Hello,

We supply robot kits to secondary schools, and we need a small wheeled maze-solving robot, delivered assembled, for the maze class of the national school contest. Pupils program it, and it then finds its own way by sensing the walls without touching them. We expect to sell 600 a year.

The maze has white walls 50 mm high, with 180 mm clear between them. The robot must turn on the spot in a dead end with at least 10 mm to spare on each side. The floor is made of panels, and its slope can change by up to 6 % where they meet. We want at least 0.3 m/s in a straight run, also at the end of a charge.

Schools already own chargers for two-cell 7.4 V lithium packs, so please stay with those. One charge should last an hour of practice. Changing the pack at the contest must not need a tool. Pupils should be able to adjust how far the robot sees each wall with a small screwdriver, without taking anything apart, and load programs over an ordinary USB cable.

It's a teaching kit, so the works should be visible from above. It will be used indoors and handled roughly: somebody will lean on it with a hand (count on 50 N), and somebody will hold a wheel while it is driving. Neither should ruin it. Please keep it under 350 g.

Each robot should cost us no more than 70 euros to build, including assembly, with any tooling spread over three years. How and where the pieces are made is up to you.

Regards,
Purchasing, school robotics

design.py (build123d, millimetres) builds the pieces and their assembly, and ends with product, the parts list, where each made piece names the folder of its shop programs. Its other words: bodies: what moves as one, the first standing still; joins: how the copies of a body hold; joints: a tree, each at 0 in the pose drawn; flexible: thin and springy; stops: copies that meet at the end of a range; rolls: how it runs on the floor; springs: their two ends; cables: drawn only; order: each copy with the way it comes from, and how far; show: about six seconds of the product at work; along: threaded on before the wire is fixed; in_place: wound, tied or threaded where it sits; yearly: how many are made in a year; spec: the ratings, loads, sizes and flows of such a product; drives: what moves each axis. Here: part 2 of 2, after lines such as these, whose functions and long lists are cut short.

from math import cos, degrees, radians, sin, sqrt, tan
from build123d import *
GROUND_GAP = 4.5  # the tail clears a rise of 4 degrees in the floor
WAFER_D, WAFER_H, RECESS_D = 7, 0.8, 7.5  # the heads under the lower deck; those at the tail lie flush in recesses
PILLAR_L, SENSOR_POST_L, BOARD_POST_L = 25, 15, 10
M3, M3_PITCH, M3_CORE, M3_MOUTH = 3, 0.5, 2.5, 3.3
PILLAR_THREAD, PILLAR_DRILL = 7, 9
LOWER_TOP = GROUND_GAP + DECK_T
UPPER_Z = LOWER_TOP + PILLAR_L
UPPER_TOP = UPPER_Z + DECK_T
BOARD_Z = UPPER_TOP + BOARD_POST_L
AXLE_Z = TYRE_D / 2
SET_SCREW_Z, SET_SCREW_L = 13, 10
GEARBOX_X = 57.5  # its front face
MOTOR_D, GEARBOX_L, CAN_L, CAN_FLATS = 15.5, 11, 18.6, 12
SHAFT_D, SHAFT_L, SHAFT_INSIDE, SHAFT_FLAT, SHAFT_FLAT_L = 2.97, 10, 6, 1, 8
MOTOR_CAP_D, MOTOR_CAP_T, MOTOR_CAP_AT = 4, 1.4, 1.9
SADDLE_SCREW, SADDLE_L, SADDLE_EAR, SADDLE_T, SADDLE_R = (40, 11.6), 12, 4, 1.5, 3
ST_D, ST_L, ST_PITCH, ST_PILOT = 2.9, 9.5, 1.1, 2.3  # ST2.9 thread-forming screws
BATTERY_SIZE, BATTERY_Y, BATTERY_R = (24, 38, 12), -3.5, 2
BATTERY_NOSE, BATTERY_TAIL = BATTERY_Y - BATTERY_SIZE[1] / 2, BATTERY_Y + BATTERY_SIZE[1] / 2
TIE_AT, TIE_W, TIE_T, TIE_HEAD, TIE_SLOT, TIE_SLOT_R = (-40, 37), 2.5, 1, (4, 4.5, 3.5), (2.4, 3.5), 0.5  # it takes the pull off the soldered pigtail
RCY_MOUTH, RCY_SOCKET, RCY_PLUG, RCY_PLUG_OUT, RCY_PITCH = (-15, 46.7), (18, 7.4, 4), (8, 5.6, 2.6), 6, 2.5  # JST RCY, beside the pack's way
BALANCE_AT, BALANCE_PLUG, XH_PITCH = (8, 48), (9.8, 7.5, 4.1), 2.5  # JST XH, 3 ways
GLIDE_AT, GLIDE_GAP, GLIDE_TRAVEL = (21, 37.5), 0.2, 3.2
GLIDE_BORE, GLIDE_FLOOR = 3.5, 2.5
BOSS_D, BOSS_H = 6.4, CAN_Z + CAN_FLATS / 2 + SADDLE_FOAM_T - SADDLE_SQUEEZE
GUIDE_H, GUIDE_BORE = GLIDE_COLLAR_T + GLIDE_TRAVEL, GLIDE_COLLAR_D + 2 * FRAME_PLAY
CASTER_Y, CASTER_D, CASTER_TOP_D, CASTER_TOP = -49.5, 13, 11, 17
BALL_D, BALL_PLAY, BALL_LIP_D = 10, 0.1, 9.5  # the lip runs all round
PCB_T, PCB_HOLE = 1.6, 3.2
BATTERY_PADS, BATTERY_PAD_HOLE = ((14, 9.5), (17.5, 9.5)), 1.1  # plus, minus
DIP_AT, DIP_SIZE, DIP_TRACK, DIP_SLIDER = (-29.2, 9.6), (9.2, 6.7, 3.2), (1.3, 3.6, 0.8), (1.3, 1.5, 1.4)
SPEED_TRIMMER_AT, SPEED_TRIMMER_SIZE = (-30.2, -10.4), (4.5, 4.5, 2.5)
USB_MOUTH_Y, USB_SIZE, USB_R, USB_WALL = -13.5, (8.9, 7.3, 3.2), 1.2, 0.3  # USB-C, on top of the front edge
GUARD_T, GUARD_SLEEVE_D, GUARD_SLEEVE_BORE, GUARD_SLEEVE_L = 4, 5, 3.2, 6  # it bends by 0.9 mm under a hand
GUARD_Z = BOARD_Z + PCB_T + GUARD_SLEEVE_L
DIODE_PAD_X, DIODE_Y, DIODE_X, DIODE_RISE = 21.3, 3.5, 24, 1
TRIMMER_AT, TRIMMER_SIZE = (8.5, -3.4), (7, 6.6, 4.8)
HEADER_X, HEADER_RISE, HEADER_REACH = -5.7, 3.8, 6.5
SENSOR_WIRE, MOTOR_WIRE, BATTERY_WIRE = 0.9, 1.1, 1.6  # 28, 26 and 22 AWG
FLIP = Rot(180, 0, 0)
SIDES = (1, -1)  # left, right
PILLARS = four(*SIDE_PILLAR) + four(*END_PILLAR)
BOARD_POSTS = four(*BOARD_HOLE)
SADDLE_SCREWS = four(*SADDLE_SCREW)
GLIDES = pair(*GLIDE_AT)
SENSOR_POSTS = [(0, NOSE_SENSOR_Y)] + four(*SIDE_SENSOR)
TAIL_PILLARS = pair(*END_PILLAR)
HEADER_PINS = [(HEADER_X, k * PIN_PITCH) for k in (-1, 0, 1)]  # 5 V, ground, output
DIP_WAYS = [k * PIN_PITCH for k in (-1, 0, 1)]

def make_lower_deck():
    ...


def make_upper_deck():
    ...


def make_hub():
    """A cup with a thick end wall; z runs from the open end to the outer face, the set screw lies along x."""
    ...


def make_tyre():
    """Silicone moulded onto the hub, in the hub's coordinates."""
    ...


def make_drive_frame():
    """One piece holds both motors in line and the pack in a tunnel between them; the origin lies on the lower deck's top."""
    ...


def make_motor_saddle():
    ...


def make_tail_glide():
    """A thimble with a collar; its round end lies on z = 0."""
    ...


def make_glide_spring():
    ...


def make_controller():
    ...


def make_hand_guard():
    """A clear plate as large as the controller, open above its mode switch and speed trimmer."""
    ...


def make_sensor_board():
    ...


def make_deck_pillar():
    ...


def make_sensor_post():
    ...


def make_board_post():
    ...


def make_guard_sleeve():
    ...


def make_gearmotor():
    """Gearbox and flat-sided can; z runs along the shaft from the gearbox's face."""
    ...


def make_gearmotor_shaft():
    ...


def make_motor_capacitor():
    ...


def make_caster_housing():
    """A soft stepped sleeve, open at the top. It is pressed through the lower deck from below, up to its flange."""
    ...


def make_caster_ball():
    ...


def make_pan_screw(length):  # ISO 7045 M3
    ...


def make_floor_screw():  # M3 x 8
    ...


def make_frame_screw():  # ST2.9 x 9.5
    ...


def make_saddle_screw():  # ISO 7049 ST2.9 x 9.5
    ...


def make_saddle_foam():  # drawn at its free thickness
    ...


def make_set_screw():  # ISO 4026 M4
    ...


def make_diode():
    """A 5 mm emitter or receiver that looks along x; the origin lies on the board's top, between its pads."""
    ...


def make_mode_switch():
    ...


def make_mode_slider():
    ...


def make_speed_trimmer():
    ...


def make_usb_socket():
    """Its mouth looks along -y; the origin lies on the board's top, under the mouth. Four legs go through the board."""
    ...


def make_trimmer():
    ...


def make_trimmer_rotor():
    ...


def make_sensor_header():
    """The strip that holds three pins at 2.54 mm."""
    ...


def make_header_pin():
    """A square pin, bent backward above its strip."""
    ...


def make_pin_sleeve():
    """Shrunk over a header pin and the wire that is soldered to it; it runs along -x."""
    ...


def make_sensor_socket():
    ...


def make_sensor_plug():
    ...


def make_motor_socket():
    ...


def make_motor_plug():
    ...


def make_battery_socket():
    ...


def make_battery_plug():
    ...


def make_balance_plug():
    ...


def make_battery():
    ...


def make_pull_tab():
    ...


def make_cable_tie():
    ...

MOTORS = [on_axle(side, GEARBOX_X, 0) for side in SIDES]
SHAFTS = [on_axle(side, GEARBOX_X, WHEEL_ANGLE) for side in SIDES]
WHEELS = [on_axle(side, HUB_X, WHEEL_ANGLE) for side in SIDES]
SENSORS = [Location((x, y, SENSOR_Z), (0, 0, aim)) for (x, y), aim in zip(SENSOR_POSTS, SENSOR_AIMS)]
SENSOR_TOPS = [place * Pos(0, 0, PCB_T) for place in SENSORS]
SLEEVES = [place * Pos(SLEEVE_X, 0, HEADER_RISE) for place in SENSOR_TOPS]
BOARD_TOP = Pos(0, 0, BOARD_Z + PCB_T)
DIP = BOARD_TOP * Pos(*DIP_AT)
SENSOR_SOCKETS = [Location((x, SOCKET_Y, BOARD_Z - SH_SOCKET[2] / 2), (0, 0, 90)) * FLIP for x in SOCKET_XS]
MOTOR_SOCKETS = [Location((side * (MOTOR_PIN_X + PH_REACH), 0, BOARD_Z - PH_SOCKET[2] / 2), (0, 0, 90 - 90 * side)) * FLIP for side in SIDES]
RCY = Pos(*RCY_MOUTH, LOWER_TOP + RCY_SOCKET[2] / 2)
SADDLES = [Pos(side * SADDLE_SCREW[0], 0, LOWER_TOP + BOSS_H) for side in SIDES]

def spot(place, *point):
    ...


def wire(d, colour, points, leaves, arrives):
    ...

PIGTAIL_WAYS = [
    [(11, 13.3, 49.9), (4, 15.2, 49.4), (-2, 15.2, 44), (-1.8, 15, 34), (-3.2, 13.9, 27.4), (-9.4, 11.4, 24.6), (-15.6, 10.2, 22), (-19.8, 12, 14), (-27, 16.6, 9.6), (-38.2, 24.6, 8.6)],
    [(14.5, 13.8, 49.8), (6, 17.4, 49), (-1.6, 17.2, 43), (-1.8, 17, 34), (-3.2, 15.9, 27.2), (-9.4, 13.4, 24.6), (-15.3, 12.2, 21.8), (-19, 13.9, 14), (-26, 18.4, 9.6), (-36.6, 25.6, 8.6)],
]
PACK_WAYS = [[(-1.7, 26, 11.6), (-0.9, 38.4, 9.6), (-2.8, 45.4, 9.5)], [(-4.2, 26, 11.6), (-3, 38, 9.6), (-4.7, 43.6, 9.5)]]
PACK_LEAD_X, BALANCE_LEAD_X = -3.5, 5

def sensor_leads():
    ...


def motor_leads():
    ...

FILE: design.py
def battery_leads():
    pack_z = LOWER_TOP + BATTERY_SIZE[2] / 2
    for pad, pigtail, way, k, colour in zip(BATTERY_PADS, PIGTAIL_WAYS, PACK_WAYS, SIDES, ("#d8323c", "black")):
        lead, tied = k * RCY_PITCH / 2, [(TIE_AT[0] - k * BATTERY_WIRE / 2, TIE_AT[1] + end * TIE_W / 2, LOWER_TOP + BATTERY_WIRE / 2) for end in (-1, 1)]
        turn = (TIE_AT[0] + 2.2 - 0.6 * k, RCY_MOUTH[1] - 2.2 + k, LOWER_TOP + 1.5)
        yield wire(BATTERY_WIRE, colour, [(*pad, BOARD_Z + PCB_T), *pigtail, *tied, turn, spot(RCY, -RCY_SOCKET[0], lead, 0)], (-0.3, 0.6, 0.75), (1, 0, 0))
        yield wire(BATTERY_WIRE, colour, [(PACK_LEAD_X + lead, BATTERY_TAIL, pack_z), *way, spot(RCY, RCY_PLUG_OUT, lead, 0)], (0, 1, 0), (-1, 0, 0))
    for k, colour in zip((-1, 0, 1), ("red", "blue", "black")):
        end = (BALANCE_AT[0] + k * XH_PITCH, BALANCE_AT[1] - BALANCE_PLUG[1] / 2, LOWER_TOP + BALANCE_PLUG[2] / 2)
        yield wire(SENSOR_WIRE, colour, [(BALANCE_LEAD_X + k, BATTERY_TAIL, pack_z), end], (0, 1, 0), (0, 1, 0))


if __name__ == "__main__":
    lower_deck, upper_deck = make_lower_deck(), make_upper_deck()
    deck_pillar, sensor_post, board_post = make_deck_pillar(), make_sensor_post(), make_board_post()
    hub, tyre, set_screw = make_hub(), make_tyre(), make_set_screw()
    gearmotor, gearmotor_shaft, motor_capacitor = make_gearmotor(), make_gearmotor_shaft(), make_motor_capacitor()
    drive_frame, frame_screw, tail_glide, glide_spring = make_drive_frame(), make_frame_screw(), make_tail_glide(), make_glide_spring()
    motor_saddle, saddle_foam, saddle_screw = make_motor_saddle(), make_saddle_foam(), make_saddle_screw()
    caster_housing, caster_ball = make_caster_housing(), make_caster_ball()
    controller, sensor_board = make_controller(), make_sensor_board()
    mode_switch, mode_slider, speed_trimmer = make_mode_switch(), make_mode_slider(), make_speed_trimmer()
    diode, trimmer, trimmer_rotor = make_diode(), make_trimmer(), make_trimmer_rotor()
    sensor_header, header_pin, pin_sleeve = make_sensor_header(), make_header_pin(), make_pin_sleeve()
    sensor_socket, sensor_plug = make_sensor_socket(), make_sensor_plug()
    motor_socket, motor_plug = make_motor_socket(), make_motor_plug()
    battery, pull_tab, cable_tie = make_battery(), make_pull_tab(), make_cable_tie()
    battery_socket, battery_plug, balance_plug = make_battery_socket(), make_battery_plug(), make_balance_plug()
    deck_screw, board_screw, floor_screw = make_pan_screw(8), make_pan_screw(5), make_floor_screw()
    hand_guard, guard_sleeve, guard_screw, usb_socket = make_hand_guard(), make_guard_sleeve(), make_pan_screw(16), make_usb_socket()

    assembly = Compound(children=[
        Location((0, 0, GROUND_GAP)) * lower_deck,  # Lower deck-1
        Location((0, 0, UPPER_Z)) * upper_deck,  # Upper deck-1
        *[Location((x, y, LOWER_TOP)) * deck_pillar for x, y in PILLARS],  # Deck pillar
        *[Location((x, y, LOWER_TOP)) * sensor_post for x, y in SENSOR_POSTS],  # Sensor post
        *[Location((x, y, UPPER_TOP)) * board_post for x, y in BOARD_POSTS],  # Board post
        *[Location((*at, GROUND_GAP + (WAFER_H if at in TAIL_PILLARS else 0))) * FLIP * floor_screw for at in PILLARS + SENSOR_POSTS],  # Floor screw
        *[Location((x, y, UPPER_TOP)) * deck_screw for x, y in PILLARS],  # Deck screw
        *[Location((x, y, UPPER_Z)) * FLIP * deck_screw for x, y in BOARD_POSTS],  # Deck screw
        *[place * board_screw for place in SENSOR_TOPS],  # Board screw
        *[Location((x, y, BOARD_Z + PCB_T)) * guard_sleeve for x, y in BOARD_POSTS],  # Guard sleeve
        Location((0, 0, GUARD_Z)) * hand_guard,  # Hand guard-1
        *[Location((x, y, GUARD_Z + GUARD_T)) * guard_screw for x, y in BOARD_POSTS],  # Guard screw
        Location((0, CASTER_Y, 0)) * caster_housing,  # Caster housing-1
        Location((0, CASTER_Y, BALL_D / 2)) * caster_ball,  # Caster ball-1
        *[place * gearmotor for place in MOTORS],  # Gearmotor
        *[place * gearmotor_shaft for place in SHAFTS],  # Gearmotor shaft
        *[place * Pos(0, 0, -GEARBOX_L - CAN_L - MOTOR_CAP_AT) * motor_capacitor for place in MOTORS],  # Motor capacitor
        Location((0, 0, LOWER_TOP)) * drive_frame,  # Drive frame-1
        *[Location((x, y, GROUND_GAP)) * FLIP * frame_screw for x, y in SADDLE_SCREWS],  # Frame screw
        *[Location((x, y, GLIDE_GAP)) * tail_glide for x, y in GLIDES],  # Tail glide
        *[Location((x, y, GLIDE_GAP + GLIDE_FLOOR)) * glide_spring for x, y in GLIDES],  # Glide spring
        *[place * motor_saddle for place in SADDLES],  # Motor saddle
        *[place * saddle_foam for place in SADDLES],  # Saddle foam
        *[Location((x, y, LOWER_TOP + BOSS_H + SADDLE_T)) * saddle_screw for x, y in SADDLE_SCREWS],  # Saddle screw
        *[place * hub for place in WHEELS],  # Hub
        *[place * tyre for place in WHEELS],  # Tyre
        *[place * Location((SHAFT_FLAT + SET_SCREW_L, 0, SET_SCREW_Z), (0, 90, 0)) * set_screw for place in WHEELS],  # Set screw
        *[place * sensor_board for place in SENSORS],  # Sensor board
        *[place * Pos(DIODE_PAD_X, DIODE_Y) * diode for place in SENSOR_TOPS],  # Emitter
        *[place * Pos(DIODE_PAD_X, -DIODE_Y) * diode for place in SENSOR_TOPS],  # Receiver
        *[place * Pos(*TRIMMER_AT) * trimmer for place in SENSOR_TOPS],  # Trimmer
        *[place * Pos(*TRIMMER_AT, TRIMMER_SIZE[2]) * trimmer_rotor for place in SENSOR_TOPS],  # Trimmer rotor
        *[place * Pos(HEADER_X, 0) * sensor_header for place in SENSOR_TOPS],  # Sensor header
        *[place * Pos(*at) * header_pin for place in SENSOR_TOPS for at in HEADER_PINS],  # Header pin
        *[place * Pos(0, y) * pin_sleeve for place in SLEEVES for _, y in HEADER_PINS],  # Pin sleeve
        Location((0, 0, BOARD_Z)) * controller,  # Controller-1
        DIP * mode_switch,  # Mode switch-1
        *[DIP * Pos(x, (DIP_SLIDER[1] - DIP_TRACK[1]) / 2, DIP_SIZE[2] - DIP_TRACK[2]) * mode_slider for x in DIP_WAYS],  # Mode slider
        BOARD_TOP * Pos(*SPEED_TRIMMER_AT) * speed_trimmer,  # Speed trimmer-1
        BOARD_TOP * Pos(0, USB_MOUTH_Y) * usb_socket,  # USB socket-1
        *[place * sensor_socket for place in SENSOR_SOCKETS],  # Sensor socket
        *[place * sensor_plug for place in SENSOR_SOCKETS],  # Sensor plug
        *[place * motor_socket for place in MOTOR_SOCKETS],  # Motor socket
        *[place * motor_plug for place in MOTOR_SOCKETS],  # Motor plug
        Location((0, BATTERY_Y, LOWER_TOP)) * battery,  # Battery-1
        Location((0, BATTERY_Y, LOWER_TOP + BATTERY_SIZE[2])) * pull_tab,  # Pull tab-1
        Location((*TIE_AT, LOWER_TOP)) * cable_tie,  # Cable tie-1
        RCY * battery_socket,  # Battery socket-1
        RCY * battery_plug,  # Battery plug-1
        Location((*BALANCE_AT, LOWER_TOP)) * balance_plug,  # Balance plug-1
    ])


def copies(piece, first, last):
    return [f"{piece}-{n}" for n in range(first, last + 1)]


def put(names, way, travel):
    return {"put": names, "from": list(way), "travel": travel}


UP, DOWN, REAR = (0, 0, 1), (0, 0, -1), (0, 1, 0)
MAZE_CELL = 200
GLIDE_NAMES = ("left glide", "right glide")
GEARMOTOR = "geared DC motor 15.5 mm, 6 V 1 W, 50:1, 240 rpm, 3 mm D-shaft"
DIP_SWITCH = "DIP switch, 3 ways, 2.54 mm, surface mount, 24 V 25 mA"
HEADER = "pin header 1 x 3, 2.54 mm, right angle, 3 A"
TRIMMER = "trimmer 3362P, 10 kilohm"
CASTER = "push-in ball caster, 10 mm ball, for a 13 mm hole"


def thread(d, pitch, start, end, male=False):
    return {"male": male, "d": d, "pitch": pitch, "from": [0, 0, start], "to": [0, 0, end]}


def bought_spacer(length, grams, blind=False):
    tapped = [(0, PILLAR_THREAD), (length, length - PILLAR_THREAD)] if blind else [(0, length)]
    return {"bought": f"hexagon spacer M3 x {length}, female-female", "material": "brass", "finish": "brass", "grams": grams, "threads": [thread(M3, M3_PITCH, *ends) for ends in tapped]}


def drive_steps(n, side):
    return [
        {"group": f"motor {n}", "steps": [{"put": [f"Gearmotor-{n}", f"Gearmotor shaft-{n}"]}, put([f"Motor capacitor-{n}"], (-side, 0, 0), 10)]},
        put([f"@motor {n}"], UP, 30),
        {"group": f"saddle {n}", "steps": [{"put": [f"Motor saddle-{n}"]}, put([f"Saddle foam-{n}"], DOWN, 5)]},
        put([f"@saddle {n}"], UP, 10),
        put([f"Saddle screw-{n}", f"Saddle screw-{n + 2}"], UP, 12),
        {"group": f"wheel {n}", "steps": [{"put": [f"Hub-{n}"]}, {"put": [f"Tyre-{n}"], "in_place": "poured"}]},  # pressed round the hub in a mould
        put([f"@wheel {n}"], (side, 0, 0), 25),
        put([f"Set screw-{n}"], WHEELS[n - 1].x_axis.direction, 20),
    ]


def post_steps():
    """One at a time: the screw stands up through the deck on its driver, and the spacer is spun onto it."""
    for n, post in enumerate(copies("Deck pillar", 1, 8) + copies("Sensor post", 1, 5), 1):
        yield put([f"Floor screw-{n}"], DOWN, 12)
        yield put([post], UP, 10)


def run_to(distance, seconds):
    return {"move": {"roll": distance, "caster.lean": round(-degrees(2 * distance / BALL_D))}, "seconds": seconds}


def three(piece, n):
    return copies(piece, 3 * n - 2, 3 * n)


def sensor_steps(n):
    return [
        {"group": f"sensor {n}", "steps": [
            {"put": [f"Sensor board-{n}"]},
            put([f"Trimmer-{n}", f"Trimmer rotor-{n}"], UP, 10),
            put([f"Emitter-{n}", f"Receiver-{n}"], UP, 10),
            put([f"Sensor header-{n}", *three("Header pin", n)], UP, 10),
            put(three("Pin sleeve", n), -SENSORS[n - 1].x_axis.direction, 10),
        ]},
        put([f"@sensor {n}"], UP, 20),
    ]


product = {
    "name": "Maze-solving robot kit",
    "yearly": 600,
    "pieces": {
        "Lower deck": {"folder": "lower_deck", "material": "acrylic", "finish": "translucent #9c0c12 plastic"},
        "Upper deck": {"folder": "upper_deck", "material": "acrylic", "finish": "clear #a80f14 plastic"},
        "Hub": {"folder": "hub", "material": "aluminium 6061-T6", "finish": "aluminium"},
        "Tyre": {"folder": "tyre", "material": "silicone", "finish": "#ff7a1a rubber"},
        "Drive frame": {"folder": "drive_frame", "material": "PA6-GF30", "finish": "black plastic"},
        "Motor saddle": {"folder": "motor_saddle", "material": "aluminium 5052-H32", "finish": "black paint"},
        "Tail glide": {"folder": "tail_glide", "material": "acetal (POM)", "finish": "black plastic"},
        "Glide spring": {"folder": "glide_spring", "material": "spring steel", "finish": "steel"},
        "Hand guard": {"folder": "hand_guard", "material": "acrylic", "finish": "clear #f4f8fa plastic"},
        # The boards' colours are those of their solder masks
        "Controller": {"folder": "controller", "material": "FR4", "finish": "white plastic"},
        "Sensor board": {"folder": "sensor_board", "material": "FR4", "finish": "#142a55 plastic"},
        "Gearmotor": {"bought": GEARMOTOR, "material": "steel", "finish": "zinc steel", "grams": 16},
        "Gearmotor shaft": {"bought": GEARMOTOR, "material": "steel", "finish": "steel", "grams": 1},
        "Motor capacitor": {"bought": "ceramic disc capacitor 100 nF 50 V", "finish": "#c8893a plastic", "grams": 0.1},
        "Caster housing": {"bought": CASTER, "material": "LDPE", "finish": "#eadfe0 plastic", "grams": 0.8},
        "Caster ball": {"bought": CASTER, "material": "acetal (POM)", "finish": "white plastic", "grams": 0.74},
        "Deck pillar": bought_spacer(PILLAR_L, 3, blind=True),
        "Sensor post": bought_spacer(SENSOR_POST_L, 1.5),
        "Board post": bought_spacer(BOARD_POST_L, 1),
        "Floor screw": {"bought": "wafer-head screw M3 x 8", "material": "steel", "finish": "zinc steel", "grams": 0.65, "threads": [thread(M3, M3_PITCH, 0, -8, male=True)]},
        "Deck screw": {"bought": "ISO7045 M3x8", "finish": "zinc steel"},
        "Board screw": {"bought": "ISO7045 M3x5", "finish": "zinc steel"},
        "Guard screw": {"bought": "ISO7045 M3x16", "finish": "zinc steel"},
        "Guard sleeve": {"bought": "plain round spacer 5 x 3.2 x 6", "material": "aluminium 6061-T6", "finish": "aluminium", "grams": 0.2},
        "Frame screw": {"bought": "wafer-head tapping screw ST2.9 x 9.5", "material": "steel", "finish": "zinc steel", "grams": 0.6, "threads": [thread(ST_D, -ST_PITCH, 0, -ST_L, male=True)]},
        "Saddle screw": {"bought": "TAPPING 2.9x9.5", "finish": "blackened steel"},
        "Saddle foam": {"bought": "self-adhesive microcellular PU foam 12 x 2, firm", "material": "foam", "finish": "black rubber", "grams": 0.1},
        "Set screw": {"bought": "ISO4026 M4x10"},
        "Emitter": {"bought": "infrared LED 5 mm, 940 nm, 50 mA", "finish": "clear", "grams": 0.3},
        "Receiver": {"bought": "infrared photodiode 5 mm with daylight filter", "finish": "black plastic", "grams": 0.3},
        "Trimmer": {"bought": TRIMMER, "finish": "#2f74d0 plastic", "grams": 0.4},
        "Trimmer rotor": {"bought": TRIMMER, "finish": "#d8d4c4 plastic", "grams": 0.05},
        "Mode switch": {"bought": DIP_SWITCH, "finish": "#3a302c plastic", "grams": 0.3},
        "Mode slider": {"bought": DIP_SWITCH, "finish": "#ece4cc plastic", "grams": 0.01},
        "Speed trimmer": {"bought": "trimmer 3314J, 10 kilohm", "finish": "#e4dcc4 plastic", "grams": 0.1},
        "USB socket": {"bought": "USB-C socket, USB 2.0, 16 pins, shell legs through the board, 5 V 3 A", "finish": "steel", "grams": 1},
        "Sensor header": {"bought": HEADER, "finish": "black plastic", "grams": 0.06},
        "Header pin": {"bought": HEADER, "material": "brass", "finish": "brass", "grams": 0.04},
        "Pin sleeve": {"bought": "heat-shrink tube 2.4 x 6", "material": "LDPE", "finish": "black plastic", "grams": 0.01},
        "Sensor socket": {"bought": "JST SH socket SM03B-SRSS-TB, 1 A", "finish": "#eee8d8 plastic", "grams": 0.1},
        "Sensor plug": {"bought": "JST SH plug SHR-03V-S, 1 A", "finish": "white plastic", "grams": 0.05},
        "Motor socket": {"bought": "JST PH socket S2B-PH-K, 2 A", "finish": "black plastic", "grams": 0.15},
        "Motor plug": {"bought": "JST PH plug PHR-2, 2 A", "finish": "black plastic", "grams": 0.1},
        "Battery": {"bought": "LiPo battery 2S 7.4 V 350 mAh with protection board and thermistor", "finish": "#202024 plastic", "grams": 21},
        "Pull tab": {"bought": "self-adhesive cloth tape 8 mm", "material": "fabric", "finish": "black fabric", "grams": 0.1, "flexible": True},
        "Cable tie": {"bought": "cable tie 2.5 x 100", "material": "PA6", "finish": "black plastic", "grams": 0.1, "flexible": True},
        "Battery socket": {"bought": "JST RCY receptacle, 3 A", "finish": "red plastic", "grams": 0.5},
        "Battery plug": {"bought": "JST RCY plug, 3 A", "finish": "red plastic", "grams": 0.3},
        "Balance plug": {"bought": "JST XH plug XHP-3, 3 A", "finish": "white plastic", "grams": 0.3},
    },
    "bodies": {
        "chassis": ["Lower deck-1"],
        "left wheel": ["Hub-1", "Tyre-1", "Set screw-1", "Gearmotor shaft-1"],
        "right wheel": ["Hub-2", "Tyre-2", "Set screw-2", "Gearmotor shaft-2"],
        "ball": ["Caster ball-1"],
        "left glide": ["Tail glide-1"],
        "right glide": ["Tail glide-2"],
    },
    "joins": [
        ["Caster housing-1", "Lower deck-1", "snap"],
        *[[f"Tyre-{n}", f"Hub-{n}", "overmould"] for n in (1, 2)],
        *[[f"Saddle foam-{n}", f"Motor saddle-{n}", "glue"] for n in (1, 2)],
        *[[f"Set screw-{n}", f"Hub-{n}", "glue"] for n in (1, 2)],  # removable thread locker
        *[[f"Motor capacitor-{n}", f"Gearmotor-{n}", "solder"] for n in (1, 2)],
        *[[f"{part}-{n}", f"Sensor board-{n}", "solder"] for n in range(1, 6) for part in ("Emitter", "Receiver", "Trimmer")],
        *[[f"Header pin-{n}", f"Sensor board-{(n + 2) // 3}", "solder"] for n in range(1, 16)],
        *[[f"Pin sleeve-{n}", f"Header pin-{n}", "press"] for n in range(1, 16)],
        *[[part, "Controller-1", "solder"] for part in ["Mode switch-1", "Speed trimmer-1", "USB socket-1", *copies("Sensor socket", 1, 5), *copies("Motor socket", 1, 2)]],
        *[[f"{kind} plug-{n}", f"{kind} socket-{n}", "press"] for kind, count in (("Sensor", 5), ("Motor", 2), ("Battery", 1)) for n in range(1, count + 1)],
        ["Pull tab-1", "Battery-1", "glue"],
        ["Battery-1", "Drive frame-1", "snap"],
        ["Cable tie-1", "Lower deck-1", "tie"],
        # These two lie on the deck, where their short leads keep them from the tyres
        ["Battery socket-1", "Lower deck-1", "rests"],
        ["Balance plug-1", "Lower deck-1", "rests"],
    ],
    "joints": [
        {"name": "left wheel", "type": "hinge", "on": "chassis", "moves": "left wheel", "at": [GEARBOX_X, 0, AXLE_Z], "axis": [1, 0, 0]},
        {"name": "right wheel", "type": "hinge", "on": "chassis", "moves": "right wheel", "at": [-GEARBOX_X, 0, AXLE_Z], "axis": [1, 0, 0]},
        {"name": "caster", "type": "ball", "on": "chassis", "moves": "ball", "at": [0, CASTER_Y, BALL_D / 2], "axis": [0, 0, 1]},
        *[{"name": name, "type": "slide", "on": "chassis", "moves": name, "at": [*at, LOWER_TOP], "axis": UP, "range": [0, GLIDE_TRAVEL]} for name, at in zip(GLIDE_NAMES, GLIDES)],
    ],
    "stops": [
        {"joint": name, "at": at, "between": [f"Tail glide-{n}", stop]}
        for n, name in enumerate(GLIDE_NAMES, 1) for at, stop in ((0, "Lower deck-1"), (GLIDE_TRAVEL, "Drive frame-1"))
    ],
    "springs": [
        {"copy": f"Glide spring-{n}", "from": [name, [*at, GLIDE_GAP + GLIDE_FLOOR]], "to": ["chassis", [*at, LOWER_TOP + GUIDE_H]]}
        for n, (name, at) in enumerate(zip(GLIDE_NAMES, GLIDES), 1)
    ],
    "drives": [
        {"joint": joint, "by": [f"Gearmotor-{n}", f"Gearmotor shaft-{n}"], "rated": 0.0123, "peak": 0.07, "speed": 1440, "brake": False}
        for n, joint in ((1, "left wheel"), (2, "right wheel"))
    ],
    # The weight lies on the tyres, just ahead of the axle. At a start the tail settles 0.2 mm onto its glides, a third of a degree.
    "rolls": {"along": [0, -1, 0], "wheels": [["left wheel", "Tyre-1"], ["right wheel", "Tyre-2"]]},
    # Rails
    #   7.4 V, 0.5 A running, 2.1 A for a moment with both motors stalled: battery, RCY plug, 22 AWG pigtail to J1, fuse F1, polarity MOSFET Q2, MOSFET Q1 under the slide switch SW1, which cuts the drives
    #   5 V, 0.5 A, as its coil allows: step-down converter U4 through D5, which keeps USB from the motors, or USB through D1; processor 40 mA, sensors 5 x 30 mA
    # Loads
    #   left motor, 0.16 A rated, 0.75 A stalled at 6 V, 1 A on a full pack at full duty: bridge U2 (6 A), socket J3, 26 AWG pair through the left cable window;
    #     the resettable fuse F2 in its lead holds 0.25 A, and cuts a jammed motor off within seconds
    #   right motor, the same: bridge U3, fuse F3, socket J4, through the right cable window
    #   nose sensor: input PF7, socket J5, 28 AWG lead through the rear cable window
    #   front left and right sensors: inputs PF6 and PF5, sockets J6 and J7, through the side windows
    #   rear left and right sensors: inputs PF4 and PF1, sockets J8 and J9, through the side windows
    # The programming port J2, the USB-C socket, has the TVS array U5 on its data lines, and 5.1 kilohm from each CC pin to ground
    "cables": [*sensor_leads(), *motor_leads(), *battery_leads()],
    "order": [
        {"put": ["Lower deck-1"]},
        put(["Caster housing-1", "Caster ball-1"], DOWN, 20),
        put(copies("Tail glide", 1, 2), UP, 10),
        put(copies("Glide spring", 1, 2), UP, 10),
        put(["Drive frame-1"], UP, 10),
        put(copies("Frame screw", 1, 4), DOWN, 12),
        *drive_steps(1, 1),
        *drive_steps(2, -1),
        *post_steps(),
        # The pigtail is tied down while the deck is open; its free ends are soldered into the controller from above, before the hand guard covers it
        put(["Battery socket-1"], UP, 30),
        {"put": ["Cable tie-1"], "in_place": "threaded"},
        *[step for n in range(1, 6) for step in sensor_steps(n)],
        put(copies("Board screw", 1, 5), UP, 12),
        {"group": "upper deck", "steps": [{"put": ["Upper deck-1"]}, put(copies("Board post", 1, 4), UP, 12), put(copies("Deck screw", 9, 12), DOWN, 12)]},
        put(["@upper deck"], UP, 20),
        put(copies("Deck screw", 1, 8), UP, 12),
        {"group": "controller", "steps": [
            {"put": ["Controller-1"]},
            put(["Mode switch-1", *copies("Mode slider", 1, 3)], UP, 10),
            put(["Speed trimmer-1"], UP, 10),
            put(["USB socket-1"], UP, 10),
            put(copies("Sensor socket", 1, 5) + copies("Motor socket", 1, 2), DOWN, 10),
        ]},
        put(["@controller"], UP, 20),
        put(copies("Guard sleeve", 1, 4), UP, 12),
        put(["Hand guard-1"], UP, 12),
        put(copies("Guard screw", 1, 4), UP, 20),  # they hold the controller too
        put(copies("Sensor plug", 1, 5), REAR, 10),
        *[put([f"Motor plug-{n}"], (side, 0, 0), 10) for n, side in enumerate(SIDES, 1)],
        {"group": "pack", "steps": [{"put": ["Battery-1"]}, put(["Pull tab-1"], UP, 5)]},
        put(["@pack"], REAR, 90),  # the pack goes in and out between the decks, with no screw undone
        put(["Balance plug-1"], REAR, 20),
        put(["Battery plug-1"], (1, 0, 0), 12),
    ],
    "show": [run_to(MAZE_CELL / 2, 1.5), run_to(MAZE_CELL, 1.5), run_to(0, 3)],
    "spec": {
        "size": [141, 120, None],
        "grams": 306,
        "volts": 7.4,
        "run_hours": 1,
        "loads": [{"on": "Hand guard-1", "newtons": 50, "way": list(DOWN), "at": [0, 0, GUARD_Z + GUARD_T]}],  # a hand that leans on it
    },
}
